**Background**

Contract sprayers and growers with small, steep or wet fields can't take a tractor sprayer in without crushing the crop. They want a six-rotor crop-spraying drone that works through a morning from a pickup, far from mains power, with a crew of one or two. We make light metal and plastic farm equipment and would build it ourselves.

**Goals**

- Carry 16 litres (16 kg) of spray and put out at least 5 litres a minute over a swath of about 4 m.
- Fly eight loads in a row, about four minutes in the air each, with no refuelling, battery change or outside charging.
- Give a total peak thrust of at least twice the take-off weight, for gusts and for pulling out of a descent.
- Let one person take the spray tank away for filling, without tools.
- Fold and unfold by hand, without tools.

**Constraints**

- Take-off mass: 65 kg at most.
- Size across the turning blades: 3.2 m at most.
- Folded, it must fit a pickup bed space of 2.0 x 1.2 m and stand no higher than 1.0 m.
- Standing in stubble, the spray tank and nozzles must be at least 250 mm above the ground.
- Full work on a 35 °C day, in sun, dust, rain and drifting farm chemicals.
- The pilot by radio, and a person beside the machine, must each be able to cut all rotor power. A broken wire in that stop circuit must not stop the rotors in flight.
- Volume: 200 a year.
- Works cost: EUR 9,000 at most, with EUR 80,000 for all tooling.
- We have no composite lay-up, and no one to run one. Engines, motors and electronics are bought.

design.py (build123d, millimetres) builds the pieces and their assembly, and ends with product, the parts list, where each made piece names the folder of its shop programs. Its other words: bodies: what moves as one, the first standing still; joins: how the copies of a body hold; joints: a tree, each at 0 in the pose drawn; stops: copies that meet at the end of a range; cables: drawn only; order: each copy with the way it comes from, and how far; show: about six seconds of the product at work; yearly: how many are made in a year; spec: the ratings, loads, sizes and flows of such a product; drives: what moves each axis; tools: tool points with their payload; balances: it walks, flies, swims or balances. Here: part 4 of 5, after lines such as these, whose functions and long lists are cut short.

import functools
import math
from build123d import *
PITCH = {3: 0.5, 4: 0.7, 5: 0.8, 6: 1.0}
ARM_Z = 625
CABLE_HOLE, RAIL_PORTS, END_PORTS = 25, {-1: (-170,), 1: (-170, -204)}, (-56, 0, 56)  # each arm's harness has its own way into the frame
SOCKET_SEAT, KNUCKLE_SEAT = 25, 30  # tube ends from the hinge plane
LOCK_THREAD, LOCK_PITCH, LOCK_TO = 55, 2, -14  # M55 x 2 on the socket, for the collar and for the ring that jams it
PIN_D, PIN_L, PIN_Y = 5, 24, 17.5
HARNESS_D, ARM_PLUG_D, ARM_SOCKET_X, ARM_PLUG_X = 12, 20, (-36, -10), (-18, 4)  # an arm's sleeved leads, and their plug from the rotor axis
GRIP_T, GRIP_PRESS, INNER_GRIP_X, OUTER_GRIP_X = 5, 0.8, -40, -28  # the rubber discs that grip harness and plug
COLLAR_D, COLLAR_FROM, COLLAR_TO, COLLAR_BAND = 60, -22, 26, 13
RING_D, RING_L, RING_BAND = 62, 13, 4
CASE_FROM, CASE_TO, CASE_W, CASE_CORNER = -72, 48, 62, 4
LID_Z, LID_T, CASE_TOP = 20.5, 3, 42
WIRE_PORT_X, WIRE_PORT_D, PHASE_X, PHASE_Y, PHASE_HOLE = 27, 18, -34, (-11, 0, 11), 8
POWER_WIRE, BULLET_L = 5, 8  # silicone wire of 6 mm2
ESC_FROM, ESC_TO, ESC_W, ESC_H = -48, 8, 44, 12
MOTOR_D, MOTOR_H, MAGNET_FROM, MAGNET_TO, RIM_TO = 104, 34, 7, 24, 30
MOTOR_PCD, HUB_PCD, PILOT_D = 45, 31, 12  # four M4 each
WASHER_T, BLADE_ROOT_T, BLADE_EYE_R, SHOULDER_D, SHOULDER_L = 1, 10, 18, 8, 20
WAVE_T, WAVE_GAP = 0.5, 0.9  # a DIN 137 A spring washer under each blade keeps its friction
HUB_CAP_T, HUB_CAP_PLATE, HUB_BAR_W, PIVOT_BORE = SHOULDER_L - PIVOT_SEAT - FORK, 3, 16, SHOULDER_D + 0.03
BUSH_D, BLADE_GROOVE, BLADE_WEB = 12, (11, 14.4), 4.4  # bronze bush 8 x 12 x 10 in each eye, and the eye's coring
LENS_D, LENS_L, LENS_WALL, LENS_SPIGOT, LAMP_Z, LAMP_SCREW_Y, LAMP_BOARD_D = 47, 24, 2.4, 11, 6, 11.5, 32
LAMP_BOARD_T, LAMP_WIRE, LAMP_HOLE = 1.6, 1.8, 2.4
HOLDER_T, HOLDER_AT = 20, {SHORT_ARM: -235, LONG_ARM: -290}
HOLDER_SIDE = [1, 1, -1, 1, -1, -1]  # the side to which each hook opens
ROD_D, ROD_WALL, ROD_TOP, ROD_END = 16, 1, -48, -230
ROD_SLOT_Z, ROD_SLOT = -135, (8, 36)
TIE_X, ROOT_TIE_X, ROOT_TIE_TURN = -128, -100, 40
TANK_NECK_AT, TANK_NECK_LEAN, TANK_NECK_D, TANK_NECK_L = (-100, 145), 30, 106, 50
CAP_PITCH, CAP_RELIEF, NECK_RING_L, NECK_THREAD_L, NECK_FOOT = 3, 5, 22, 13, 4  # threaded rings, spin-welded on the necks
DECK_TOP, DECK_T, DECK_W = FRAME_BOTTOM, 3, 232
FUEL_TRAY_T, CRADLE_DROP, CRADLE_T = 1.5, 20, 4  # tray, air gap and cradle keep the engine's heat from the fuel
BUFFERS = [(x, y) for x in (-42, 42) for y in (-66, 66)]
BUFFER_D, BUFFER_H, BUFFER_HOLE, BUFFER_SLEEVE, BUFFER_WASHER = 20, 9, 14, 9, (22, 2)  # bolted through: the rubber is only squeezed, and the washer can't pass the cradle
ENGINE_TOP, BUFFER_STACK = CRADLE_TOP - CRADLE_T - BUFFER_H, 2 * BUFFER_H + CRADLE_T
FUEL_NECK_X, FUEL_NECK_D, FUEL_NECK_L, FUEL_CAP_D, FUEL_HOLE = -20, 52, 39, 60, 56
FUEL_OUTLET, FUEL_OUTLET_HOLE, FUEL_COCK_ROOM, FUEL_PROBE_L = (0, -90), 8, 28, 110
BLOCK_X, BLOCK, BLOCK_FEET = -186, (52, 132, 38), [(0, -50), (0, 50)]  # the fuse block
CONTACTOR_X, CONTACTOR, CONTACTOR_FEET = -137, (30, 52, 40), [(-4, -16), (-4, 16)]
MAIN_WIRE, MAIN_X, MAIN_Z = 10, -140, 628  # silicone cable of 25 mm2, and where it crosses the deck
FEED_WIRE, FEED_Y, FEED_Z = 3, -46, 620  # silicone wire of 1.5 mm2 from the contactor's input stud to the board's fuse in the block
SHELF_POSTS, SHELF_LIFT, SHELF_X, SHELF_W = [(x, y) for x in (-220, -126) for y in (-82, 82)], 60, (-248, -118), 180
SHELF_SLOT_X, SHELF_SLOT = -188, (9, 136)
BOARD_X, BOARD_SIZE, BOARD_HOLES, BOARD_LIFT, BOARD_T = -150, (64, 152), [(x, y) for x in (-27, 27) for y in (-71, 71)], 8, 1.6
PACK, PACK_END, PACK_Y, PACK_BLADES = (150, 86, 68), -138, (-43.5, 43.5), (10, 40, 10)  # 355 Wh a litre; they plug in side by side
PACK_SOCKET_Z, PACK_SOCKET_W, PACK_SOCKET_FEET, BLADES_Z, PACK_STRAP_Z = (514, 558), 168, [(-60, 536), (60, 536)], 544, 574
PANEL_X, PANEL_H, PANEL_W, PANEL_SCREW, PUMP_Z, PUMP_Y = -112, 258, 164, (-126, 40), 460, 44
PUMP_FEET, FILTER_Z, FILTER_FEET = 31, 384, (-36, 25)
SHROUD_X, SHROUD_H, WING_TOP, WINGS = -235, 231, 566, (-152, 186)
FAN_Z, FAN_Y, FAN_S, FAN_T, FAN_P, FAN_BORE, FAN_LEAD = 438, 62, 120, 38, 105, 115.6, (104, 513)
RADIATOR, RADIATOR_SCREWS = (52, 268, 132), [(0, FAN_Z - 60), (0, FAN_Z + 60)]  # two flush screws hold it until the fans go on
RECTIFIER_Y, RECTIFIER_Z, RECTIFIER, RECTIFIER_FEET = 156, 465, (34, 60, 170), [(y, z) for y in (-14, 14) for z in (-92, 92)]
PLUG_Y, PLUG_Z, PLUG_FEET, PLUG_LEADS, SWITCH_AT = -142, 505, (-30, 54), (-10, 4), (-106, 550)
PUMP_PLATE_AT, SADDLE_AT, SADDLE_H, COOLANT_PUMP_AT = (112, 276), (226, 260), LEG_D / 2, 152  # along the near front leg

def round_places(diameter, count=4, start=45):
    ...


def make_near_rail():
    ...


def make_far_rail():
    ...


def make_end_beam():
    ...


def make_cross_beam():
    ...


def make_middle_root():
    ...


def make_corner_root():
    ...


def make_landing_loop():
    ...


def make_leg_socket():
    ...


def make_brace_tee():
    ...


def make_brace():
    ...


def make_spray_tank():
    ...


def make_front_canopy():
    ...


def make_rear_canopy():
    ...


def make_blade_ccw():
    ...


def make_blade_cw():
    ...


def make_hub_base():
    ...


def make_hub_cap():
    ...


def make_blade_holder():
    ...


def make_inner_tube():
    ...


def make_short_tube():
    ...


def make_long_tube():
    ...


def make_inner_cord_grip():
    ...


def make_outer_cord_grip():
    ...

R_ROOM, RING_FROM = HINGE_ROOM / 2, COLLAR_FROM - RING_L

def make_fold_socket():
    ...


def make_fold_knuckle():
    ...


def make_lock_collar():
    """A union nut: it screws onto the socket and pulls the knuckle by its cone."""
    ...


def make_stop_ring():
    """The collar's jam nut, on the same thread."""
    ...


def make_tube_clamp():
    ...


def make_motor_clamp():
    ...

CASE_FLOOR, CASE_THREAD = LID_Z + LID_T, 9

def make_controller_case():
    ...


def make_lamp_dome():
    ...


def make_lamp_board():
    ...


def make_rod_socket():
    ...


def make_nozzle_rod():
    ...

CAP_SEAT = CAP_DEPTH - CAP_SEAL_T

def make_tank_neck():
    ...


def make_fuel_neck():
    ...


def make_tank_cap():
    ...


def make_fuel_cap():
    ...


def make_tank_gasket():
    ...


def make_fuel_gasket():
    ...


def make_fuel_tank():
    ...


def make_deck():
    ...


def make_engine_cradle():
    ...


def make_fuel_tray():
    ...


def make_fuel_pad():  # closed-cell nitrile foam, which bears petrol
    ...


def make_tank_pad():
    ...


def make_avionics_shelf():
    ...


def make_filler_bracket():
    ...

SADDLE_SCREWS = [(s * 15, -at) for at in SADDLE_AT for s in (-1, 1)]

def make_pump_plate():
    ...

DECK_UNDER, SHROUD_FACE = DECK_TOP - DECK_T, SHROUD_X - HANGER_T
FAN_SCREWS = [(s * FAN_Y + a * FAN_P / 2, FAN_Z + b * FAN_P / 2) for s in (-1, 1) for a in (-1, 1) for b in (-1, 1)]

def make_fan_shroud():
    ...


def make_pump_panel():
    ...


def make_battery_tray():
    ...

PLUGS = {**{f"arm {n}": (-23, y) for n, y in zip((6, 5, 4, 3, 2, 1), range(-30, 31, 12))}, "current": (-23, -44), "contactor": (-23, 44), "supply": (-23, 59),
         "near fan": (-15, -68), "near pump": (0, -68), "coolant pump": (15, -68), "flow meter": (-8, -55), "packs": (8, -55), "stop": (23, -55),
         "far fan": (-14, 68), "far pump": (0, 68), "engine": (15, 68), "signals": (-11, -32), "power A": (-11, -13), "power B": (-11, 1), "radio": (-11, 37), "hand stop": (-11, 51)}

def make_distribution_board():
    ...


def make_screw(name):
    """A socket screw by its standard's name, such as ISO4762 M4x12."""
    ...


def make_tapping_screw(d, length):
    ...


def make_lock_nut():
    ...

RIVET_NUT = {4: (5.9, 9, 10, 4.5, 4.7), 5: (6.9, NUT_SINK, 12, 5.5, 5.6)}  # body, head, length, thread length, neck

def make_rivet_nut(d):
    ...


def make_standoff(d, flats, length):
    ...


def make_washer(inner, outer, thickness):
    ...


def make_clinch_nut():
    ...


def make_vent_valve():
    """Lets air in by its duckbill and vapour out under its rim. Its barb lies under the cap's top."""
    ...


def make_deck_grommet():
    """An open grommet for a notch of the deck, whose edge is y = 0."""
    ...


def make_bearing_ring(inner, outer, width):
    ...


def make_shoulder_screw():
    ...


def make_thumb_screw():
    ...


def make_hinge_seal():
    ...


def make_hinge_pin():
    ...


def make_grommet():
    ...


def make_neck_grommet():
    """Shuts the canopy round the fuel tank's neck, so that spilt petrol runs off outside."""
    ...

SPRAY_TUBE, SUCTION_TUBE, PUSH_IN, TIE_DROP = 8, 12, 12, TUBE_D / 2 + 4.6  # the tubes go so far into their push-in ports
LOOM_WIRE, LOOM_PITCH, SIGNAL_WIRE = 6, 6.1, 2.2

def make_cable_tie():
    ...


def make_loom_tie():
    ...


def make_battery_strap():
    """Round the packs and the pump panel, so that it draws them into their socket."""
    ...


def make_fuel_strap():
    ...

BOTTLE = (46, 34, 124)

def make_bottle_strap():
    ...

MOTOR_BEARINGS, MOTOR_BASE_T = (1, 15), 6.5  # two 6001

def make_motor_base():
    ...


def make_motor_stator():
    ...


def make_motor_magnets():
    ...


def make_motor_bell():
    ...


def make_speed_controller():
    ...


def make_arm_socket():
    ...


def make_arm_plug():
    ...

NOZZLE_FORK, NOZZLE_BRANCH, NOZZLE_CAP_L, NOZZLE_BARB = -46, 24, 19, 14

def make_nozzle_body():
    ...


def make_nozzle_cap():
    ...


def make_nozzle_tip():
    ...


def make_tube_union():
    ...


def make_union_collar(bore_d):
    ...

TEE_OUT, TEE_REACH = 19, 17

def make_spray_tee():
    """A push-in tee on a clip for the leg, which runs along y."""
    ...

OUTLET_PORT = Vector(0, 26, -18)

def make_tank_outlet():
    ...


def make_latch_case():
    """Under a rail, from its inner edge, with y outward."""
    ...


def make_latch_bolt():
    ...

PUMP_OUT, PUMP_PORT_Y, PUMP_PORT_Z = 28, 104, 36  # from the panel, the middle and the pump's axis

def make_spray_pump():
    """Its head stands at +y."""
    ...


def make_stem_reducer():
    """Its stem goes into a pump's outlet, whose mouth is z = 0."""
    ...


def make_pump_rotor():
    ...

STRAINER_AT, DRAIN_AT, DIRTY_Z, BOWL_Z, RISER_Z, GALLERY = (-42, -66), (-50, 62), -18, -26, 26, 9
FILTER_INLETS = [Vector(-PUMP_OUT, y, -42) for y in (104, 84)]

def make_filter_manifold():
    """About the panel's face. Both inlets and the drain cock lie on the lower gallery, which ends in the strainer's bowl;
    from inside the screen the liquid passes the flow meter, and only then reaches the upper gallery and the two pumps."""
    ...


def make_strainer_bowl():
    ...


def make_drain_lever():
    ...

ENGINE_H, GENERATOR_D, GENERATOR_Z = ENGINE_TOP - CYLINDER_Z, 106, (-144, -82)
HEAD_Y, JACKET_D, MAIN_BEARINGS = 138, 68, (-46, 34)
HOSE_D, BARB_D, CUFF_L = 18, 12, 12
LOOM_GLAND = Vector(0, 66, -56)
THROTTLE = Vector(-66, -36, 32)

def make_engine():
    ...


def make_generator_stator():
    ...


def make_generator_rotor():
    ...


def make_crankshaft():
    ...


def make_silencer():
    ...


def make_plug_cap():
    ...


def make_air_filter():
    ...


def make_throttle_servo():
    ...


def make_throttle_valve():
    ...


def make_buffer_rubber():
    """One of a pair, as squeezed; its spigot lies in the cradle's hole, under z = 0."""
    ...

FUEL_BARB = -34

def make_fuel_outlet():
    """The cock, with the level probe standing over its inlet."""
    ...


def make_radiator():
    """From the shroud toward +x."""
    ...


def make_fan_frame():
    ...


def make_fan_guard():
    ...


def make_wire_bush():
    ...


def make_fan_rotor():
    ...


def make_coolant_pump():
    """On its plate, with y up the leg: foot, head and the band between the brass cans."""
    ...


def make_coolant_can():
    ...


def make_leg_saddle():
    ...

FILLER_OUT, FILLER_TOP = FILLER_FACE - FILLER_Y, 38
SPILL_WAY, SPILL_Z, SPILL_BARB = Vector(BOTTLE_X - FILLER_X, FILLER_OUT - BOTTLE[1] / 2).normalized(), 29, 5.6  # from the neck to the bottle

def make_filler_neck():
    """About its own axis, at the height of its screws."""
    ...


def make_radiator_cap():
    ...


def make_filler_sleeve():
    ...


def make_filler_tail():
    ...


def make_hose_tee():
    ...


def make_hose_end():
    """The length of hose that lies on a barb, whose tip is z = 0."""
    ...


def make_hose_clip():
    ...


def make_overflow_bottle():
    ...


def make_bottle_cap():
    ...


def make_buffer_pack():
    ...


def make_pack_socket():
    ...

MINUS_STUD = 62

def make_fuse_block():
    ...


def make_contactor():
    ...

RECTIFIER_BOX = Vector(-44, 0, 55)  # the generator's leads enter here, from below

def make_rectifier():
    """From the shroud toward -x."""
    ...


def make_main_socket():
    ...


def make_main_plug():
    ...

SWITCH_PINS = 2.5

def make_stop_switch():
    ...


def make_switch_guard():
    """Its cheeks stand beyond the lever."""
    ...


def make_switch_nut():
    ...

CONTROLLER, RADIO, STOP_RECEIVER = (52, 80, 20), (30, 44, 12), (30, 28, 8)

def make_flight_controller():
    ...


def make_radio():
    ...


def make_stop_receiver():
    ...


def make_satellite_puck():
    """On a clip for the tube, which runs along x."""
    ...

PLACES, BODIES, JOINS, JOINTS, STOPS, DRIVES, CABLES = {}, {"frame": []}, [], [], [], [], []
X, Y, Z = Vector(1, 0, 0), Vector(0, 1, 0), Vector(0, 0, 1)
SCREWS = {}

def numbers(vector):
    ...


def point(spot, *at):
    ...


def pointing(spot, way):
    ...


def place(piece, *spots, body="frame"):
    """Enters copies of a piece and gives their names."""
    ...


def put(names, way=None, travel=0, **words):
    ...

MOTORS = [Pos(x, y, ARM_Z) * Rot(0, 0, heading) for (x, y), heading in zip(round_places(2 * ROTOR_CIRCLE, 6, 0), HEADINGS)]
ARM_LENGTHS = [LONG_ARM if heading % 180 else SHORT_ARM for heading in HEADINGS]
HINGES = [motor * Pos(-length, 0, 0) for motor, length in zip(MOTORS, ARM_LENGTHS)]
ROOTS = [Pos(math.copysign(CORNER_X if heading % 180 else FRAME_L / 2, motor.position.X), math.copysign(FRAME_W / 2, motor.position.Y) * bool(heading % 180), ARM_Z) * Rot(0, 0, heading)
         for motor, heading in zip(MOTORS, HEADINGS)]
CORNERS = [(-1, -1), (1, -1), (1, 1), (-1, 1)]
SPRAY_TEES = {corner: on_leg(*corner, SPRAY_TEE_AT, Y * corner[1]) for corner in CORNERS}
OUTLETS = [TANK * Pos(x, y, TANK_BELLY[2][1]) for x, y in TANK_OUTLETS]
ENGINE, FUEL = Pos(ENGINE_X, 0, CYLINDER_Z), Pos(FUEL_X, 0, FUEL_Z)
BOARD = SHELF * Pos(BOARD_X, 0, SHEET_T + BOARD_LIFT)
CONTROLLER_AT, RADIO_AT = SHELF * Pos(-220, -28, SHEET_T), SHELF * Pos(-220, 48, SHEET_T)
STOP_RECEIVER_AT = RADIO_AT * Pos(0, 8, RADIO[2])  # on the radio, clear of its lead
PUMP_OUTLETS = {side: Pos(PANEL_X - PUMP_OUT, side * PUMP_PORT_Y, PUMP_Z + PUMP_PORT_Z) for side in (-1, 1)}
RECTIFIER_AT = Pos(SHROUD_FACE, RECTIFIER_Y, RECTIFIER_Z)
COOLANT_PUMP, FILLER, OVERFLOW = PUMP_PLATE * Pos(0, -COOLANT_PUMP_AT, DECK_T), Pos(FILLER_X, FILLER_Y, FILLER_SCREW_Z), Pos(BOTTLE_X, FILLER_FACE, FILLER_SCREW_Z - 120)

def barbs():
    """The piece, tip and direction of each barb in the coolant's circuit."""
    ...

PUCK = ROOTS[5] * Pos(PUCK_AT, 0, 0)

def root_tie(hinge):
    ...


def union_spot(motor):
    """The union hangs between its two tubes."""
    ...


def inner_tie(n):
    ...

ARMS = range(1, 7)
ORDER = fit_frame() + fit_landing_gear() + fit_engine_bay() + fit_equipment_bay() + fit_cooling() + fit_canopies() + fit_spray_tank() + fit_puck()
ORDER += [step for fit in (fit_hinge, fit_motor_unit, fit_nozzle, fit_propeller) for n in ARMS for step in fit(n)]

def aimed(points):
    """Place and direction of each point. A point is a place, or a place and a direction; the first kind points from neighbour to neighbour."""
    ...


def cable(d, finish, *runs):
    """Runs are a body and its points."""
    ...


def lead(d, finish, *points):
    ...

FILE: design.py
def loom(d, cores, across, *points):
    """Wires side by side. A core is a finish and a place in the bundle's section, whose x starts as given. Gives the section's place at each point."""
    sections = []
    for at, way in aimed(points):
        across = (across - way * across.dot(way)).normalized()
        sections.append(Plane(at, across, way).location)
    for finish, x, y in cores:
        lead(d, finish, *([point(section, x, y), pointing(section, Z)] for section in sections))
    return sections


def seen_from(spot, *points):
    return [[point(spot, Vector(p[0])), pointing(spot, p[1])] if isinstance(p, list) else point(spot, Vector(p)) for p in points]


RED, BLACK, WHITE, PALE, BLUE = "red rubber", "black rubber", "white plastic", "#e4e0d2 plastic", "#1838c8 rubber"


SLACK_FROM, SLACK_R, SLACK_STEP, SLACK_STEPS = 50, 12, 31, 10  # the harness coils loosely in the outer tube, which gives 36 mm; folding takes 27
BLOCK_FACE, BLOCK_TOP, BOARD_TOP, PLUG_H = BLOCK_X - BLOCK[0] / 2, DECK_TOP + BLOCK[2], BOARD.position.Z + BOARD_T, 18


def slack(k):
    """The harness after k quarter turns."""
    r = SLACK_R * min(1, 1.3 * math.sin(math.pi * k / SLACK_STEPS))
    return Vector(SLACK_FROM + k * SLACK_STEP, r * math.cos(k * math.pi / 2), r * math.sin(k * math.pi / 2))


def frame_way(n):
    """The way of an arm's harness from the fuse block through the frame's beams."""
    from_side = lambda x, side: [[(x, side * BLOCK[1] / 2, ARM_Z), Y * side]]
    from_end = lambda y: [[(BLOCK_FACE, y, ARM_Z), -X]]
    if n == 4:
        return from_end(0)
    if n in (3, 5):
        way = from_end(END_PORTS[-1] - 4) + [(-238, 60, 625), (-255, 85, 625), (-251, 129, 625), (-243, 169, 625)]
        return way if n == 3 else seen_from(Rot(180, 0, 0) * Pos(0, 0, -2 * ARM_Z), *way)
    if n == 6:
        return from_side(RAIL_PORTS[-1][0], -1) + [(-174, -101, 625), (-165, -136, 625), (-137, -156, 625), (-61, -144, 625), (120, -141, 625), (209, -138, 625), (237, -158, 625)]
    if n == 2:
        return from_side(RAIL_PORTS[1][0], 1) + [(-175, 105, 625), (-166, 135, 627), (-143, 151, 630), (-59, 146, 627), (121, 139, 634), (205, 138, 631), (233, 153, 627)]
    return from_side(RAIL_PORTS[1][1], 1) + [(-210, 109, 625), (-201, 134, 625), (-175, 153, 623), (-64, 150, 612), (160, 155, 622), (220, 153, 615), (255, 118, 619), (242, 31, 626), (262, 4, 626)]


def lay_arm(n):
    motor, hinge, arm = MOTORS[n - 1], HINGES[n - 1], f"arm {n}"
    coil = [[slack(k), slack(k + 0.1) - slack(k - 0.1)] for k in range(1, SLACK_STEPS)]
    cable(HARNESS_D, BLACK, ("frame", frame_way(n) + seen_from(ROOTS[n - 1], [(50, 0, 0), X]) + seen_from(hinge, [(INNER_GRIP_X + GRIP_T, 0, 0), X])),
          (arm, seen_from(hinge, [(KNUCKLE_SEAT, 0, 0), X], *coil) + seen_from(motor, [(ARM_SOCKET_X[0], 0, 0), X])))
    r = 3 * POWER_WIRE
    for y, d, finish in ((-4, POWER_WIRE, RED), (1.2, POWER_WIRE, BLACK), (5.2, SIGNAL_WIRE, WHITE)):
        cable(d, finish, (arm, seen_from(motor, [(ARM_PLUG_X[1], y, 0), X], [(WIRE_PORT_X - r, y, 0), X], [(WIRE_PORT_X, y, r), Z], [(WIRE_PORT_X - r, y, 2 * r), -X], [(ESC_TO, y, 2 * r), -X])))
    for y in PHASE_Y:
        cable(POWER_WIRE, BLACK, (arm, seen_from(motor, (PHASE_X, y, CASE_FLOOR + ESC_H - BULLET_L), (PHASE_X, y, CASE_TOP + MAGNET_FROM + 0.5))))
    for y, finish in ((-LAMP_WIRE, RED), (LAMP_WIRE, BLACK)):
        cable(1.2, finish, (arm, seen_from(motor, [(ESC_TO, y, 34.5), X], [(22, y, 36), X], [(33.5, y, 24), -Z], [(34, y, 14), -Z], [(CASE_TO + LAMP_Z - LAMP_BOARD_T, y, 0), X])))


def out_of(mouth, way, depth=PUSH_IN):
    """A tube's end in a port that faces the given way."""
    return [[Vector(mouth) - way * depth, way], [Vector(mouth), way]]


def into(points):
    """The same points, for a tube that ends there."""
    return [[at, -Vector(way)] for at, way in points[::-1]]


def tee_port(corner, way):
    """A port of the tee on a leg: way is its own z, or the product's x."""
    spot = SPRAY_TEES[corner]
    local = Z if way is Z else X * math.copysign(1, pointing(spot, X).dot(way))
    return out_of(point(spot, Z * TEE_OUT + local * TEE_REACH), pointing(spot, local), TEE_REACH - 6)

def lay_spray_tube(n):
    motor, hinge, root, arm, side = MOTORS[n - 1], HINGES[n - 1], ROOTS[n - 1], f"arm {n}", HOLDER_SIDE[n - 1]
    sx, sy = {1: (1, -1), 2: (1, 1), 3: (-1, 1), 4: (-1, 1), 5: (-1, -1), 6: (1, -1)}[n]
    if n in (1, 4):
        start = tee_port((sx, sy), X * sx) + seen_from(root, (-22, -168, -42), (14, -104, -23), (62, -38, -19), (122, -21, -24), (162, 2, -30)) + seen_from(root_tie(hinge), [(0, 0, -TIE_DROP), X])
    else:
        start = tee_port((sx, sy), Z) + [(sx * x, sy * y, z) for x, y, z in ([(188, 219, 575), (202, 239, 582)] if sx == sy else [(197, 228, 580), (276, 240, 593)])]
    holder = HOLDER_AT[ARM_LENGTHS[n - 1]]
    to_tie = ((holder + 14 + TIE_X) / 2, side * 18, -22)
    cable(SPRAY_TUBE, PALE, ("frame", start + seen_from(hinge, [(-55, PIN_Y + 2, -31), X])),  # it passes under the hinge's pin, where folding doesn't stretch it
          (arm, seen_from(hinge, [(82, PIN_Y + 2, -31), X]) + seen_from(inner_tie(n), (0, 0, -TIE_DROP)) + seen_from(motor, [(holder - 14, side * 26, -7), X], [(holder + 14, side * 26, -7), X], to_tie, [(TIE_X, 0, -TIE_DROP), X])
           + seen_from(union_spot(motor), [(0, 0, -17), Z], [(0, 0, -3), Z])))
    cable(6, PALE, (arm, seen_from(union_spot(motor), [(0, 0, 3), Z], [(0, 0, 16), Z]) + seen_from(motor, [(-8, 0, ROD_SLOT_Z), X * 0.55 - Z], [(0, 0, ROD_SLOT_Z - 28), -Z], [(0, 0, ROD_END + NOZZLE_BARB), -Z])))


def lay_hoses():
    inlets = [into(out_of(Vector(PANEL_X, 0, FILTER_Z) + inlet, -Z)) for inlet in FILTER_INLETS]
    lead(SUCTION_TUBE, BLACK, *out_of(point(OUTLETS[0], OUTLET_PORT), Y), (-71, 31, 313), (-123, 73, 309), *inlets[1])
    lead(SUCTION_TUBE, BLACK, *out_of(point(OUTLETS[1], OUTLET_PORT), Y), (30, 46, 314), (-20, 92, 304), (-101, 104, 296), *inlets[0])
    for s in (-1, 1):
        x, y = PANEL_X - PUMP_OUT, s * PUMP_PORT_Y
        lead(SUCTION_TUBE, BLACK, *out_of((x, y, FILTER_Z + RISER_Z), Z), *into(out_of((x, y, PUMP_Z - PUMP_PORT_Z), -Z)))
        lead(SPRAY_TUBE, PALE, *tee_port((-1, s), X), (-122, s * 162, 566), [(-60, s * 158, 590), X], [(70, s * 158, 590), X], (126, s * 168, 566), *into(tee_port((1, s), -X)))
    outlet = lambda s: out_of(point(PUMP_OUTLETS[s], 0, 0, PUSH_IN + 2), Z)
    lead(SPRAY_TUBE, PALE, *outlet(-1), (-164, -119, 551), (-207, -124, 574), (-225, -158, 576), *into(tee_port((-1, -1), -X)))
    lead(SPRAY_TUBE, PALE, *outlet(1), (-112, 125, 553), (-60, 138, 570), (100, 136, 569), (201, 121, 571), (227, 154, 575), *into(tee_port((1, 1), X)))
    lead(8, "#d8c040 plastic", [point(FUEL, *FUEL_OUTLET, FUEL_BARB), -Z], (158, -76, 543), (143, -44, 535), [point(ENGINE, THROTTLE + Vector(23, 0, 16)), -X])

    # One coolant circuit: pump, first row of the radiator, far cylinder, second row, near cylinder, tee, pump.
    # Each cylinder fills from below; it is bled at its top, and the radiator at each row's, while the filler is topped up
    near_top, far_top, near_side, far_side, core_pump, far_in, far_out, near_in, pump_in, pump_out, tee_in, tee_out, tee_top = ([Vector(tip), way] for _, tip, way in barbs())
    onto = lambda barb: [barb[0], -barb[1]]
    lead(HOSE_D, BLUE, pump_out, (-133, -215, 418), (-113, -178, 404), (-128, -138, 390), onto(core_pump))
    lead(HOSE_D, BLUE, far_in, (-115, 146, 469), (-73, 150, 396), (-26, 152, 361), (55, 145, 370), (105, 120, 420), onto(far_side))
    lead(HOSE_D, BLUE, far_top, (54, 158, 540), (-30, 166, 503), (-113, 166, 468), onto(far_out))
    lead(HOSE_D, BLUE, near_in, (-120, -146, 446), (-65, -146, 413), (1, -147, 392), (71, -136, 398), onto(near_side))
    lead(HOSE_D, BLUE, near_top, (103, -138, 536), (52, -181, 499), onto(tee_in))
    lead(HOSE_D, BLUE, tee_out, (-100, -198, 466), onto(pump_in))
    lead(16, "#d8323c rubber", *out_of(point(FILLER, 0, 0, -82), -Z, 10), onto(tee_top))
    lead(8, PALE, point(FILLER, SPILL_WAY * 19 + Z * SPILL_Z), point(OVERFLOW, Vector(0, -BOTTLE[1] / 2, BOTTLE[2] + SPILL_Z - 4) - SPILL_WAY * 6))


def from_plug(name):
    x, y = PLUGS[name]
    return [[(BOARD_X + x, y, BOARD_TOP + rise), Z] for rise in (0, PLUG_H)]


def lay_power():
    """Gives the step that ties the generator's loom."""
    cores = [(BLACK, x * LOOM_PITCH / 2, y * LOOM_PITCH / 2) for x, y in CORNERS]  # three phases and the engine's harness
    sections = loom(LOOM_WIRE, cores, Z, [point(ENGINE, LOOM_GLAND), Y], (158, 100, 420), (126, 124, 380), (54, 118, 344), (-13, 135, 330), (-136, 139, 325), (-236, 154, 342), (-290, 156, 397),
                    [point(RECTIFIER_AT, RECTIFIER_BOX), Z])
    back, stud = lambda z: [(SHROUD_FACE, RECTIFIER_Y - 10, z), X], lambda y: [(PACK_END, y, PACK_SOCKET_Z[0] + 6), X]
    lead(7, RED, back(520), (-204, 126, 520), (-178, 76, 517), stud(56))
    lead(7, BLACK, back(532), (-198, 134, 528), (-170, 90, 520), stud(74))
    end, key = lambda s: [(PACK_END + 8, s * PACK_SOCKET_W / 2, BLADES_Z), Y * s], [(SHROUD_FACE, PLUG_Y, PLUG_Z + z) for z in PLUG_LEADS]
    lead(MAIN_WIRE, RED, end(-1), (-136, -118, 534), (-180, -145, 498), [key[0], -X])
    lead(MAIN_WIRE, RED, [key[1], X], (-190, -143, 514), (-144, -132, 554), (-139, -112, 598), (-139, -78, 627), [(MAIN_X, -CONTACTOR[1] / 2, MAIN_Z), Y])
    lead(MAIN_WIRE, RED, (CONTACTOR_X - CONTACTOR[0] / 2, 0, MAIN_Z), (BLOCK_X + BLOCK[0] / 2, 0, MAIN_Z))
    lead(FEED_WIRE, RED, [(MAIN_X, -CONTACTOR[1] / 2, FEED_Z), -Y], [(BLOCK_X + BLOCK[0] / 2, FEED_Y, FEED_Z), -X])
    lead(MAIN_WIRE, BLACK, end(1), (-134, 117, 568), (-141, 107, 607), [(MAIN_X, MINUS_STUD, MAIN_Z), -Y])
    return [put(place("Loom tie", sections[3], sections[6]), in_place="tied")]


def lay_leads():
    ignition = lambda x, y, z, way: [point(ENGINE, x, y, z), way]
    lead(3, BLACK, [point(FUEL, FUEL_OUTLET[0], FUEL_OUTLET[1] + 6, -14), Y], (140, -28, 588), (102, 20, 580), ignition(-66, 42, 66, -Z))  # level probe
    lead(3, BLACK, [point(ENGINE, THROTTLE + Vector(0, 30, 30)), Y], ignition(-66, 30, 58, Y))  # throttle servo
    plug_cap = lambda s: [point(ENGINE, 0, s * (HEAD_Y + 17), 30), Z]
    lead(5, BLACK, plug_cap(1), (172, 148, 540), (180, 118, 548), (156, 84, 544), ignition(-40, 48, 52, -X))
    lead(5, BLACK, plug_cap(-1), (172, -148, 540), (181, -118, 548), (172, -60, 550), (134, -20, 551), ignition(-48, 30, 60, Y))

    through_slot = lambda name: from_plug(name) + [[(SHELF_SLOT_X, PLUGS[name][1], z), -Z] for z in (BOARD_TOP + PLUG_H, DECK_TOP + SHELF_LIFT)]
    onto_block = lambda name: through_slot(name) + [[(SHELF_SLOT_X, PLUGS[name][1], BLOCK_TOP), -Z]]
    for name in [*(f"arm {n}" for n in ARMS), "current"]:
        lead(SIGNAL_WIRE, WHITE, *onto_block(name))
    loom(SIGNAL_WIRE, [(RED, 2.5, 0), (BLACK, -2.5, 0)], Y, *onto_block("supply"))
    lead(SIGNAL_WIRE, BLACK, *through_slot("contactor"), (-177, 40, 647), (-147, 20, 652), [(CONTACTOR_X, 14, DECK_TOP + CONTACTOR[2]), -Z])
    controller, radio = CONTROLLER_AT * Pos(0, 0, CONTROLLER[2]), RADIO_AT * Pos(0, 0, RADIO[2])
    for name, d, unit in (("signals", 5, controller), ("power A", 3, controller), ("power B", 3, controller), ("radio", 3, radio),
                          ("hand stop", 3, STOP_RECEIVER_AT * Pos(0, 0, STOP_RECEIVER[2]))):
        x, y = unit.position.X + 10, PLUGS[name][1]
        lead(d, BLACK, *from_plug(name), [(x, y, BOARD_TOP + PLUG_H), -Z], [(x, y, unit.position.Z), -Z])
    lead(3, BLACK, point(CONTROLLER_AT, 0, CONTROLLER[1] / 2, 6), point(RADIO_AT, 0, -RADIO[1] / 2, 6))

    bush = lambda s: [[(x, s * FAN_LEAD[0], FAN_LEAD[1]), -X] for x in (SHROUD_X + 2, SHROUD_FACE - 2)]
    fan = lambda s: [(SHROUD_FACE - FAN_T / 2, s * (FAN_Y + 0.3 * FAN_S), FAN_Z + 0.4 * FAN_S), (0, -3 * s, -4)]
    pump = lambda s: [(PANEL_X - PUMP_OUT, s * PUMP_Y, PUMP_Z + 22), -Z]
    lead(3, BLACK, *from_plug("near fan"), (-161, -102, 694), (-147, -119, 604), (-159, -112, 575), (-200, -104, 526), *bush(-1), fan(-1))
    lead(3, BLACK, *from_plug("far fan"), (-157, 102, 694), (-146, 120, 604), (-160, 112, 576), (-200, 104, 530), *bush(1), fan(1))
    lead(4, BLACK, *from_plug("near pump"), (-145, -106, 696), (-132, -99, 603), (-146, -99, 566), (-156, -93, 525), (-146, -59, 504), pump(-1))
    lead(4, BLACK, *from_plug("far pump"), (-145, 106, 696), (-131, 99, 604), (-145, 99, 566), (-154, 94, 525), (-146, 60, 504), pump(1))
    lead(4, BLACK, *from_plug("coolant pump"), (-133, -107, 697), (-128, -118, 607), (-137, -134, 574), (-172, -170, 540), [point(COOLANT_PUMP, 0, 37.5, 20), pointing(COOLANT_PUMP, -Y)])
    lead(4, WHITE, *from_plug("engine"), (-133, 110, 696), (-128, 120, 604), (-146, 130, 572), (-200, 140, 546), [(SHROUD_FACE, RECTIFIER_Y - 10, 541), -X])
    lead(3, BLACK, *from_plug("flow meter"), (-155, -108, 689), (-145, -98, 604), (-152, -104, 557), (-171, -84, 507), (-179, -30, 421), [(PANEL_X - 52, -12, FILTER_Z + 6), X])
    lead(3, BLACK, *from_plug("packs"), (-139, -114, 691), (-128, -109, 604), (-120, -102, 569), [(PANEL_X - 6, -PACK_SOCKET_W / 2, BLADES_Z + 6), Y])
    loom(1.8, [(BLACK, s * SWITCH_PINS / 2, 0) for s in (-1, 1)], X, *from_plug("stop"), (-127, -114, 691), (-136, -119, 606), (-158, -124, 583), (-196, -107, 557), [(SHROUD_X + 14, *SWITCH_AT), -X])
    lead(3, BLACK, *seen_from(PUCK, [(0, -4.6, 44), -Y], (-8, -27, 10), (-30, -16, -30)), (226, -168, 588), (196, -124, 588), (140, -130, 594), (60, -150, 597), (-60, -156, 597), (-112, -136, 590),
         (-131, -112, 606), (-168, -104, 654), (-214, -90, 672), [point(CONTROLLER_AT, 0, -CONTROLLER[1] / 2, 9), Y])


for arm_number in ARMS:
    lay_arm(arm_number)
    lay_spray_tube(arm_number)
lay_hoses()
lay_leads()
ORDER += lay_power()


def copies(piece, shape):
    return [spot * shape for spot in PLACES[piece]]


if __name__ == "__main__":
    assembly = Compound(children=[
        *copies("Near rail", make_near_rail()),  # Near rail
        *copies("Far rail", make_far_rail()),  # Far rail
        *copies("End beam", make_end_beam()),  # End beam
        *copies("Cross beam", make_cross_beam()),  # Cross beam
        *copies("Middle root", make_middle_root()),  # Middle root
        *copies("Inner tube", make_inner_tube()),  # Inner tube
        *copies("Corner root", make_corner_root()),  # Corner root
        *copies("Rivet nut M4", make_rivet_nut(4)),  # Rivet nut M4
        *copies("Rivet nut M5", make_rivet_nut(5)),  # Rivet nut M5
        *copies("Grommet", make_grommet()),  # Grommet
        *copies("Engine", make_engine()),  # Engine
        *copies("Generator stator", make_generator_stator()),  # Generator stator
        *copies("Throttle servo", make_throttle_servo()),  # Throttle servo
        *copies("Generator rotor", make_generator_rotor()),  # Generator rotor
        *copies("Throttle valve", make_throttle_valve()),  # Throttle valve
        *copies("Crankshaft", make_crankshaft()),  # Crankshaft
        *copies("Main bearing inner ring", make_bearing_ring(20, 27, 12)),  # Main bearing inner ring
        *copies("Main bearing outer ring", make_bearing_ring(27, 42, 12)),  # Main bearing outer ring
        *copies("Silencer", make_silencer()),  # Silencer
        *copies("Plug cap", make_plug_cap()),  # Plug cap
        *copies("Air filter", make_air_filter()),  # Air filter
        *copies("Buffer rubber", make_buffer_rubber()),  # Buffer rubber
        *copies("Buffer sleeve", make_washer(6.4, BUFFER_SLEEVE, BUFFER_STACK)),  # Buffer sleeve
        *copies("Buffer washer", make_washer(6.4, *BUFFER_WASHER)),  # Buffer washer
        *copies("Engine cradle", make_engine_cradle()),  # Engine cradle
        *copies("Cradle spacer", make_washer(5.3, 10, CRADLE_DROP)),  # Cradle spacer
        *copies("Fuel tray", make_fuel_tray()),  # Fuel tray
        *copies("Fuel tank", make_fuel_tank()),  # Fuel tank
        *copies("Fuel outlet", make_fuel_outlet()),  # Fuel outlet
        *copies("Fuel neck", make_fuel_neck()),  # Fuel neck
        *copies("Fuel strap", make_fuel_strap()),  # Fuel strap
        *copies("Fuel pad", make_fuel_pad()),  # Fuel pad
        *copies("Deck", make_deck()),  # Deck
        *copies("Clinch nut", make_clinch_nut()),  # Clinch nut
        *copies("Deck grommet", make_deck_grommet()),  # Deck grommet
        *copies("Fuse block", make_fuse_block()),  # Fuse block
        *copies("Contactor", make_contactor()),  # Contactor
        *copies("Board standoff", make_standoff(3, 5.5, BOARD_LIFT)),  # Board standoff
        *copies("Shelf standoff", make_standoff(4, 7, SHELF_LIFT)),  # Shelf standoff
        *copies("Pump panel", make_pump_panel()),  # Pump panel
        *copies("Spray pump", make_spray_pump()),  # Spray pump
        *copies("Pump rotor", make_pump_rotor()),  # Pump rotor
        *copies("Stem reducer", make_stem_reducer()),  # Stem reducer
        *copies("Filter manifold", make_filter_manifold()),  # Filter manifold
        *copies("Strainer bowl", make_strainer_bowl()),  # Strainer bowl
        *copies("Drain lever", make_drain_lever()),  # Drain lever
        *copies("Battery tray", make_battery_tray()),  # Battery tray
        *copies("Fan shroud", make_fan_shroud()),  # Fan shroud
        *copies("Radiator", make_radiator()),  # Radiator
        *copies("Fan frame", make_fan_frame()),  # Fan frame
        *copies("Fan rotor", make_fan_rotor()),  # Fan rotor
        *copies("Fan guard", make_fan_guard()),  # Fan guard
        *copies("Main socket", make_main_socket()),  # Main socket
        *copies("Main plug", make_main_plug()),  # Main plug
        *copies("Stop switch", make_stop_switch()),  # Stop switch
        *copies("Switch guard", make_switch_guard()),  # Switch guard
        *copies("Switch nut", make_switch_nut()),  # Switch nut
        *copies("Buffer pack", make_buffer_pack()),  # Buffer pack
        *copies("Pack socket", make_pack_socket()),  # Pack socket
        *copies("Battery strap", make_battery_strap()),  # Battery strap
        *copies("Rectifier", make_rectifier()),  # Rectifier
        *copies("Avionics shelf", make_avionics_shelf()),  # Avionics shelf
        *copies("Flight controller", make_flight_controller()),  # Flight controller
        *copies("Radio", make_radio()),  # Radio
        *copies("Stop receiver", make_stop_receiver()),  # Stop receiver
        *copies("Distribution board", make_distribution_board()),  # Distribution board
        *copies("Landing loop", make_landing_loop()),  # Landing loop
        *copies("Brace tee", make_brace_tee()),  # Brace tee
        *copies("Spray tee", make_spray_tee()),  # Spray tee
        *copies("Lock nut", make_lock_nut()),  # Lock nut
        *copies("Leg socket", make_leg_socket()),  # Leg socket
        *copies("Brace", make_brace()),  # Brace
        *copies("Pump plate", make_pump_plate()),  # Pump plate
        *copies("Leg saddle", make_leg_saddle()),  # Leg saddle
        *copies("Filler bracket", make_filler_bracket()),  # Filler bracket
        *copies("Overflow bottle", make_overflow_bottle()),  # Overflow bottle
        *copies("Bottle strap", make_bottle_strap()),  # Bottle strap
        *copies("Hose tee", make_hose_tee()),  # Hose tee
        *copies("Coolant pump", make_coolant_pump()),  # Coolant pump
        *copies("Coolant can", make_coolant_can()),  # Coolant can
        *copies("Filler neck", make_filler_neck()),  # Filler neck
        *copies("Radiator cap", make_radiator_cap()),  # Radiator cap
        *copies("Filler sleeve", make_filler_sleeve()),  # Filler sleeve
        *copies("Filler tail", make_filler_tail()),  # Filler tail
        *copies("Bottle cap", make_bottle_cap()),  # Bottle cap
        *copies("Hose end", make_hose_end()),  # Hose end
        *copies("Hose clip", make_hose_clip()),  # Hose clip
        *copies("Front canopy", make_front_canopy()),  # Front canopy
        *copies("Rear canopy", make_rear_canopy()),  # Rear canopy
        *copies("Neck grommet", make_neck_grommet()),  # Neck grommet
        *copies("Thumb screw", make_thumb_screw()),  # Thumb screw
        *copies("Fuel cap", make_fuel_cap()),  # Fuel cap
        *copies("Fuel gasket", make_fuel_gasket()),  # Fuel gasket
        *copies("Vent valve", make_vent_valve()),  # Vent valve
        *copies("Spray tank", make_spray_tank()),  # Spray tank
        *copies("Tank outlet", make_tank_outlet()),  # Tank outlet
        *copies("Tank neck", make_tank_neck()),  # Tank neck
        *copies("Tank pad", make_tank_pad()),  # Tank pad
        *copies("Latch case", make_latch_case()),  # Latch case
        *copies("Latch bolt", make_latch_bolt()),  # Latch bolt
        *copies("Tank cap", make_tank_cap()),  # Tank cap
        *copies("Tank gasket", make_tank_gasket()),  # Tank gasket
        *copies("Satellite puck", make_satellite_puck()),  # Satellite puck
        *copies("Fold socket", make_fold_socket()),  # Fold socket
        *copies("Fold knuckle", make_fold_knuckle()),  # Fold knuckle
        *copies("Hinge pin", make_hinge_pin()),  # Hinge pin
        *copies("Tube clamp", make_tube_clamp()),  # Tube clamp
        *copies("Short tube", make_short_tube()),  # Short tube
        *copies("Stop ring", make_stop_ring()),  # Stop ring
        *copies("Hinge seal", make_hinge_seal()),  # Hinge seal
        *copies("Lock collar", make_lock_collar()),  # Lock collar
        *copies("Inner cord grip", make_inner_cord_grip()),  # Inner cord grip
        *copies("Outer cord grip", make_outer_cord_grip()),  # Outer cord grip
        *copies("Arm socket", make_arm_socket()),  # Arm socket
        *copies("Arm plug", make_arm_plug()),  # Arm plug
        *copies("Cable tie", make_cable_tie()),  # Cable tie
        *copies("Loom tie", make_loom_tie()),  # Loom tie
        *copies("Long tube", make_long_tube()),  # Long tube
        *copies("Motor stator", make_motor_stator()),  # Motor stator
        *copies("Motor magnets", make_motor_magnets()),  # Motor magnets
        *copies("Motor base", make_motor_base()),  # Motor base
        *copies("Motor bell", make_motor_bell()),  # Motor bell
        *copies("Motor bearing outer ring", make_bearing_ring(17.1, 28, 8)),  # Motor bearing outer ring
        *copies("Motor bearing inner ring", make_bearing_ring(12, 17.1, 8)),  # Motor bearing inner ring
        *copies("Motor clamp", make_motor_clamp()),  # Motor clamp
        *copies("Speed controller", make_speed_controller()),  # Speed controller
        *copies("Controller case", make_controller_case()),  # Controller case
        *copies("Wire bush", make_wire_bush()),  # Wire bush
        *copies("Lamp dome", make_lamp_dome()),  # Lamp dome
        *copies("Lamp board", make_lamp_board()),  # Lamp board
        *copies("Lamp screw", make_tapping_screw(2.2, 6.5)),  # Lamp screw
        *copies("Nozzle rod", make_nozzle_rod()),  # Nozzle rod
        *copies("Nozzle body", make_nozzle_body()),  # Nozzle body
        *copies("Rod socket", make_rod_socket()),  # Rod socket
        *copies("Rod screw", make_tapping_screw(2.9, 6.5)),  # Rod screw
        *copies("Nozzle cap", make_nozzle_cap()),  # Nozzle cap
        *copies("Nozzle tip", make_nozzle_tip()),  # Nozzle tip
        *copies("Tube union", make_tube_union()),  # Tube union
        *copies("Union collar 8", make_union_collar(8)),  # Union collar 8
        *copies("Union collar 6", make_union_collar(6)),  # Union collar 6
        *copies("Hub base", make_hub_base()),  # Hub base
        *copies("Wave washer", make_washer(8.4, 16, WAVE_T)),  # Wave washer
        *copies("Blade washer", make_washer(8.4, 16, WASHER_T)),  # Blade washer
        *copies("Blade CW", make_blade_cw()),  # Blade CW
        *copies("Blade bush", make_washer(PIVOT_BORE, BUSH_D, BLADE_ROOT_T)),  # Blade bush
        *copies("Hub cap", make_hub_cap()),  # Hub cap
        *copies("Pivot screw", make_shoulder_screw()),  # Pivot screw
        *copies("Blade holder", make_blade_holder()),  # Blade holder
        *copies("Blade CCW", make_blade_ccw()),  # Blade CCW
        *copies("Button screw M4x10", make_screw("ISO7380 M4x10")),  # Button screw M4x10
        *copies("Button screw M4x12", make_screw("ISO7380 M4x12")),  # Button screw M4x12
        *copies("Button screw M4x16", make_screw("ISO7380 M4x16")),  # Button screw M4x16
        *copies("Button screw M4x30", make_screw("ISO7380 M4x30")),  # Button screw M4x30
        *copies("Button screw M4x8", make_screw("ISO7380 M4x8")),  # Button screw M4x8
        *copies("Button screw M6x40", make_screw("ISO7380 M6x40")),  # Button screw M6x40
        *copies("Cap screw M3x10", make_screw("ISO4762 M3x10")),  # Cap screw M3x10
        *copies("Cap screw M3x5", make_screw("ISO4762 M3x5")),  # Cap screw M3x5
        *copies("Cap screw M3x8", make_screw("ISO4762 M3x8")),  # Cap screw M3x8
        *copies("Cap screw M4x16", make_screw("ISO4762 M4x16")),  # Cap screw M4x16
        *copies("Cap screw M4x20", make_screw("ISO4762 M4x20")),  # Cap screw M4x20
        *copies("Cap screw M4x50", make_screw("ISO4762 M4x50")),  # Cap screw M4x50
        *copies("Cap screw M5x20", make_screw("ISO4762 M5x20")),  # Cap screw M5x20
        *copies("Cap screw M5x40", make_screw("ISO4762 M5x40")),  # Cap screw M5x40
        *copies("Countersunk screw M4x10", make_screw("ISO10642 M4x10")),  # Countersunk screw M4x10
        *copies("Set screw M3x5", make_screw("ISO4026 M3x5")),  # Set screw M3x5
        *copies("Set screw M4x5", make_screw("ISO4026 M4x5")),  # Set screw M4x5
    ])


def made(material, finish, **words):
    return {"material": material, "finish": finish, **words}


def bought(name, material, finish, grams, **words):
    return {"bought": name, "material": material, "finish": finish, "grams": grams, **words}


def thread(d, start, end, male=False, pitch=None):
    return {"male": male, "d": d, "pitch": pitch or PITCH[d], "from": numbers(start), "to": numbers(end)}


def tapped_down(d, places, top, depth):
    return [thread(d, (x, y, top), (x, y, top - depth)) for x, y in places]


ALLOY, SHEET, CASTING, NYLON = "aluminium 6061-T6", "aluminium 5052-H32", "aluminium A356", "PA6-GF30"
COATED, SATIN, BRIGHT, CANOPY_BLUE, TANK_WHITE = "black paint", "#1c1d20 paint", "aluminium", "#12a5dc plastic", "#e6e9ee plastic"
MADE = {
    **dict.fromkeys(["Near rail", "Far rail", "End beam", "Cross beam", "Inner tube"], made(ALLOY, COATED)),
    **dict.fromkeys(["Middle root", "Corner root", "Leg socket", "Brace tee"], made(CASTING, COATED)),
    **dict.fromkeys(["Short tube", "Long tube", "Tube clamp", "Nozzle rod", "Deck", "Engine cradle", "Avionics shelf", "Pump plate", "Filler bracket"], made(ALLOY, SATIN)),
    **dict.fromkeys(["Fuel tray", "Landing loop", "Brace", "Motor clamp", "Controller case", "Hub base", "Hub cap"], made(ALLOY, BRIGHT)),
    **dict.fromkeys(["Fan shroud", "Pump panel", "Battery tray"], made(SHEET, SATIN)),
    **dict.fromkeys(["Front canopy", "Rear canopy"], made("ASA", CANOPY_BLUE)),
    **dict.fromkeys(["Blade CW", "Blade CCW"], made(NYLON, "#3c4048 plastic")),
    **dict.fromkeys(["Tank gasket", "Fuel gasket", "Inner cord grip", "Outer cord grip"], made("rubber NBR", "black rubber")),
    "Distribution board": made("FR4", "green"), "Lamp board": made("FR4", "white"),
    "Fold socket": made(ALLOY, SATIN, threads=[thread(LOCK_THREAD, X * RING_FROM, X * LOCK_TO, True, LOCK_PITCH)]),
    "Fold knuckle": made(ALLOY, SATIN),
    "Lock collar": made(ALLOY, SATIN, threads=[thread(LOCK_THREAD, Z * COLLAR_FROM, Z * LOCK_TO, pitch=LOCK_PITCH)]),
    "Stop ring": made(ALLOY, SATIN, threads=[thread(LOCK_THREAD, Z * 0, Z * RING_L, pitch=LOCK_PITCH)]),
    **dict.fromkeys(["Spray tank", "Fuel tank"], made("HDPE", TANK_WHITE)),
    **{piece: made("HDPE", TANK_WHITE, threads=[thread(d, Z * 0, Z * -NECK_THREAD_L, True, CAP_PITCH)]) for piece, d in (("Tank neck", TANK_NECK_D), ("Fuel neck", FUEL_NECK_D))},
    "Tank cap": made("PP", "#26282c plastic", threads=[thread(TANK_NECK_D, Z * 0, Z * (CAP_SEAT - CAP_RELIEF), pitch=CAP_PITCH)]),
    "Fuel cap": made("HDPE", "#f5821f plastic", threads=[thread(FUEL_NECK_D, Z * 0, Z * (CAP_SEAT - CAP_RELIEF), pitch=CAP_PITCH)]),
    "Rod socket": made(NYLON, "black plastic"), "Lamp dome": made("PC", "clear"),
    **dict.fromkeys(["Blade holder", "Fuel pad", "Tank pad"], made("foam", "#202124 plastic")),  # the holders are firm EVA, 45 Shore C
}

MOTOR = "brushless outrunner motor 9616, 100 rpm/V, 58 V, 45 A rated, 90 A peak, with two 6001 bearings"
GENERATOR = "water-cooled two-stroke twin generator set, 124 cm3, 6 kW at 58 V, with starter-generator, throttle servo and silencer"
NOZZLE = "twin spray nozzle with drip stop and flat-fan tips 110-015, clamp for a 16 mm lance"
UNION, LATCH = "push-in reducing union 8 to 6", "spring bolt latch with rest position, bolt 14 x 8, travel 8, 10 N"
PUMP, FAN = "diaphragm pump with brushless motor and driver, 36 to 75 V, 60 W, 5 L/min, 8 bar, push-in ports 12", "axial fan with brushless hub motor, 120 x 120 x 38, IP68, 36 to 75 V, 96 W, 500 m3/h, 900 Pa"
HOSE = "silicone coolant hose 12 x 18 with worm-drive clip 12-22"  # only its end is a piece; its run is among the cables
FILTER, COOLANT = "suction manifold with strainer, flow meter, empty sensor and drain cock, push-in ports 12", "brushless coolant pump, 36 to 75 V, 30 W, 8 L/min"
NECK, BOTTLE_NAME, KEY = "in-line coolant filler neck with 1.1 bar cap and hose tail", "coolant overflow bottle 150 ml with cap", "anti-spark arming plug and socket, 80 V, with 400 A slow fuse"
ARM_PLUG = "keyed plug and socket with a latch, 2 power and 2 signal poles, 100 V, 90 A"
BOUGHT = {
    **{piece: {"bought": standard, "finish": "stainless steel"} for piece, standard in SCREWS.items()},
    "Lock nut": {"bought": "ISO10511 M4"}, "Wave washer": {"bought": "DIN137 M8"}, "Clinch nut": {"bought": "CLINCH M4"},
    "Hinge seal": {"bought": "ORING 48x2"},
    "Hinge pin": bought("stainless slotted spring pin 5 x 24, ISO 8752-A", "stainless spring steel", "stainless steel", 2.2),
    "Blade bush": bought("sintered bronze bush 8 x 12 x 10", "sintered bronze", "bronze", 4.2),
    "Arm socket": bought(ARM_PLUG, "PA66", "#e8b820 plastic", 11), "Arm plug": bought(ARM_PLUG, "PA66", "#e8b820 plastic", 10),
    "Lamp screw": {"bought": "TAPPING 2.2x6.5"}, "Rod screw": {"bought": "TAPPING 2.9x6.5"}, "Switch nut": {"bought": "ISO4035 M6x0.75"},
    "Stop switch": bought("sealed miniature toggle switch, IP67, gold contacts, off-on, bush M6 x 0.75", "brass and thermoset", "chrome", 4, threads=[thread(6, Z * 0.5, Z * 9, True, 0.75)]),
    "Switch guard": bought("side guard for a miniature toggle switch", "stainless steel", "red paint", 10),
    **{f"Rivet nut M{d}": bought(f"blind rivet nut M{d}, {head}, steel", "zinc steel", "zinc steel", grams, threads=tapped_down(d, [(0, 0)], RIVET_NUT[d][3] - RIVET_NUT[d][2], RIVET_NUT[d][3]))
       for d, head, grams in ((4, "flat head, sheet 0.5-3", 1.38), (5, "countersunk head, sheet 1.5-4", 1.7))},
    "Board standoff": bought("hexagon standoff M3 x 8, female-female, 5.5 across flats, brass", "brass", "brass", 1.41, threads=[thread(3, Z * z, Z * BOARD_LIFT / 2) for z in (0, BOARD_LIFT)]),
    "Shelf standoff": bought("hexagon standoff M4 x 60, female-female, 7 across flats, aluminium", "aluminium", BRIGHT, 6.3, threads=[thread(4, Z * 0, Z * 10), thread(4, Z * SHELF_LIFT, Z * (SHELF_LIFT - 10))]),
    "Pivot screw": bought("shoulder screw 8 x 20, M6, ISO 7379, 12.9", "steel", "stainless steel", 15, threads=[thread(6, Z * -2.6, Z * -11, True)]),
    "Thumb screw": bought("knurled thumb screw M4 x 16, low, head 16 x 3.5", "stainless steel", "stainless steel", 6.7, threads=[thread(4, Z * 0, Z * -16, True)]),
    "Blade washer": bought("ptfe washer M8, 8.4 x 16 x 1", "PTFE", "white plastic", 0.3),
    "Grommet": bought("rubber grommet for a 25 mm hole, 25 x 19, 2 mm panel", "rubber", "black rubber", 3, flexible=True),
    "Wire bush": bought("rubber grommet for an 8 mm hole, 8 x 5, 3 mm panel", "silicone", "black rubber", 0.3, flexible=True),
    "Neck grommet": bought("rubber grommet for a 56 mm hole, 56 x 51, 2 mm panel, NBR", "rubber NBR", "black rubber", 4, flexible=True),
    "Loom tie": bought("cable tie 4.8 x 120, nylon, 220 N", "PA66", "black plastic", 0.8, flexible=True),
    "Cable tie": bought("cable tie 4.8 x 200, nylon, 220 N", "PA66", "black plastic", 1.45, flexible=True),
    **{piece: bought(f"hook-and-loop strap 20 x {length}", "nylon webbing", "black", length / 35, flexible=True) for piece, length in (("Fuel strap", 600), ("Battery strap", 800), ("Bottle strap", 200))},
    "Buffer rubber": bought("half of a two-piece silicone mount, 20 x 10, 40 Shore A, for a 14 mm hole in 4 mm plate", "silicone", "#b5482f rubber", 3, flexible=True),
    "Buffer sleeve": bought("spacer sleeve 6.4 x 9 x 22, stainless", "stainless steel", "stainless steel", 5.5),
    "Buffer washer": bought("snubbing washer 6.4 x 22 x 2, stainless", "stainless steel", "stainless steel", 5.5),
    "Cradle spacer": bought("aluminium round spacer M5 x 20, plain, outside 10", "aluminium", BRIGHT, 3.1),
    "Latch case": bought(LATCH, "PA6-GF30", "black plastic", 12), "Latch bolt": bought(LATCH, "stainless steel", "black paint", 24),

    "Motor base": bought(MOTOR, "aluminium", BRIGHT, 110, threads=[thread(4, (x, y, 0), (x, y, MOTOR_BASE_T)) for x, y in round_places(MOTOR_PCD)]),
    "Motor stator": bought(MOTOR, "electrical steel and copper", "copper", 380), "Motor magnets": bought(MOTOR, "steel and NdFeB", "black paint", 140),
    "Motor bell": bought(MOTOR, "aluminium", BRIGHT, 110, threads=tapped_down(4, round_places(HUB_PCD), MOTOR_H, 9.5)),
    "Motor bearing inner ring": bought(MOTOR, "bearing steel", "steel", 7), "Motor bearing outer ring": bought(MOTOR, "bearing steel", "steel", 15),
    "Speed controller": bought("potted brushless speed controller, 100 V, 80 A, 120 A peak, with 12 V lamp output", "potted board", "black plastic", 70),

    "Engine": bought(GENERATOR, "aluminium", "#9a9ca0 paint", 3500, threads=tapped_down(6, BUFFERS, ENGINE_H, 20)), "Crankshaft": bought(GENERATOR, "steel", "steel", 850),
    "Generator stator": bought(GENERATOR, "electrical steel and copper", "copper", 1300), "Generator rotor": bought(GENERATOR, "steel and NdFeB", "black paint", 850),
    "Main bearing inner ring": bought(GENERATOR, "bearing steel", "steel", 23), "Main bearing outer ring": bought(GENERATOR, "bearing steel", "steel", 46),
    "Silencer": bought(GENERATOR, "stainless steel", "black paint", 620), "Plug cap": bought(GENERATOR, "silicone", "black rubber", 25), "Air filter": bought(GENERATOR, "polyurethane", "dark grey plastic", 35),
    "Throttle servo": bought(GENERATOR, "aluminium", "black plastic", 65), "Throttle valve": bought(GENERATOR, "brass", "brass", 12),
    "Rectifier": bought("generator controller with rectifier, starter drive, 63 V crowbar and CAN, 58 V, 130 A, sealed, with plugs", "aluminium", "#303236 paint", 540),
    "Fuel outlet": bought("spin-weld fuel cock with strainer, level probe, hose barb 5 and spring clip, HDPE", "HDPE", "white plastic", 9),

    "Radiator": bought("brazed radiator with two separate rows and bleed screws, 268 x 132 x 52", "aluminium", "black paint", 900, threads=[thread(4, (0, y, z - FAN_Z), (11, y, z - FAN_Z)) for y, z in FAN_SCREWS + RADIATOR_SCREWS]),
    "Fan frame": bought(FAN, "PBT, glass-filled", "black plastic", 230), "Fan rotor": bought(FAN, "PBT, glass-filled, on a steel ring magnet", "dark grey plastic", 140),
    "Fan guard": bought("wire finger guard for a 120 mm fan", "steel", "chrome", 29),
    "Coolant pump": bought(COOLANT, "PPS, glass-filled", "black plastic", 120), "Coolant can": bought(COOLANT, "brass", "brass", 45),
    "Leg saddle": bought("tube saddle clamp 18, two M4 inserts", NYLON, "black plastic", 12, threads=tapped_down(4, [(x, 0) for x, _ in SADDLE_SCREWS[:2]], SADDLE_H - 0.6, 13.4)),
    "Filler neck": bought(NECK, "aluminium", BRIGHT, 55, threads=[thread(34, Z * FILLER_TOP, Z * (FILLER_TOP - 6), True, 1.5)]),
    "Radiator cap": bought(NECK, "stainless steel", "#d8323c paint", 50, threads=[thread(34, Z * (FILLER_TOP - 5), Z * FILLER_TOP, pitch=1.5)]),
    "Filler sleeve": bought(NECK, "silicone", BLUE, 25), "Filler tail": bought(NECK, "aluminium", "#d8323c paint", 7),
    "Hose tee": bought("barbed hose tee 12", "PA66", BLUE.replace("rubber", "plastic"), 6),
    "Hose end": bought(HOSE, "silicone", BLUE, 2, flexible=True), "Hose clip": bought(HOSE, "stainless steel", "stainless steel", 6),
    "Vent valve": bought("duckbill and umbrella vent valve for a 5 mm hole, opens inward at 5 mbar and outward at 20", "rubber FKM", "black rubber", 0.3, flexible=True),
    "Deck grommet": bought("open rubber grommet for a 26 mm notch in 3 mm sheet, self-adhesive", "rubber", "black rubber", 1, flexible=True),
    "Overflow bottle": bought(BOTTLE_NAME, "HDPE", "#eadfe2 plastic", 28), "Bottle cap": bought(BOTTLE_NAME, "PP", "black plastic", 5),

    "Tank outlet": bought("spin-weld tank outlet with self-closing push-in coupling 12, HDPE", "HDPE", "#3a3436 plastic", 12),
    "Filter manifold": bought(FILTER, "PP, glass-filled", "black plastic", 210), "Strainer bowl": bought(FILTER, "PP", "dark grey plastic", 25), "Drain lever": bought(FILTER, "PP", "red plastic", 3),
    "Spray pump": bought(PUMP, "PP, glass-filled, and aluminium", "black plastic", 270), "Pump rotor": bought(PUMP, "steel", "steel", 110),
    "Stem reducer": bought("push-in stem reducer 12 to 8", "PBT", "black plastic", 4),
    "Spray tee": bought("push-in tee 8 with a clip for 18 mm tube", "PBT", "black plastic", 10),
    "Tube union": bought(UNION, "PBT", "black plastic", 4), "Union collar 8": bought(UNION, "acetal", "#1f5fd0 plastic", 0.4), "Union collar 6": bought(UNION, "acetal", "#1f5fd0 plastic", 0.3),
    "Nozzle body": bought(NOZZLE, "PP, glass-filled", "black plastic", 42), "Nozzle cap": bought(NOZZLE, "acetal", "#12a673 plastic", 6), "Nozzle tip": bought(NOZZLE, "acetal", "#d8d03a plastic", 1),

    "Buffer pack": bought("plug-in lithium polymer pack 7S 12 Ah, 25.9 V, 35 C, with protection, balancer and thermistor", "lithium cells", "#2a2c30 plastic", 1750),
    "Pack socket": bought("twin blade socket for two plug-in packs in series, 80 V, 450 A peak, with a 150 A fused charging stud", "PA66 and copper", "black plastic", 190,
                          threads=[thread(4, (PANEL_X, y, z), (PANEL_X - 10, y, z)) for y, z in PACK_SOCKET_FEET]),
    "Contactor": bought("sealed latching contactor, 80 V, 250 A, 600 A for 30 s, with pre-charge, a 5 A auxiliary contact and two self-breaking coils", "PA66 and copper", "black plastic", 210, threads=tapped_down(4, CONTACTOR_FEET, 0, -10)),
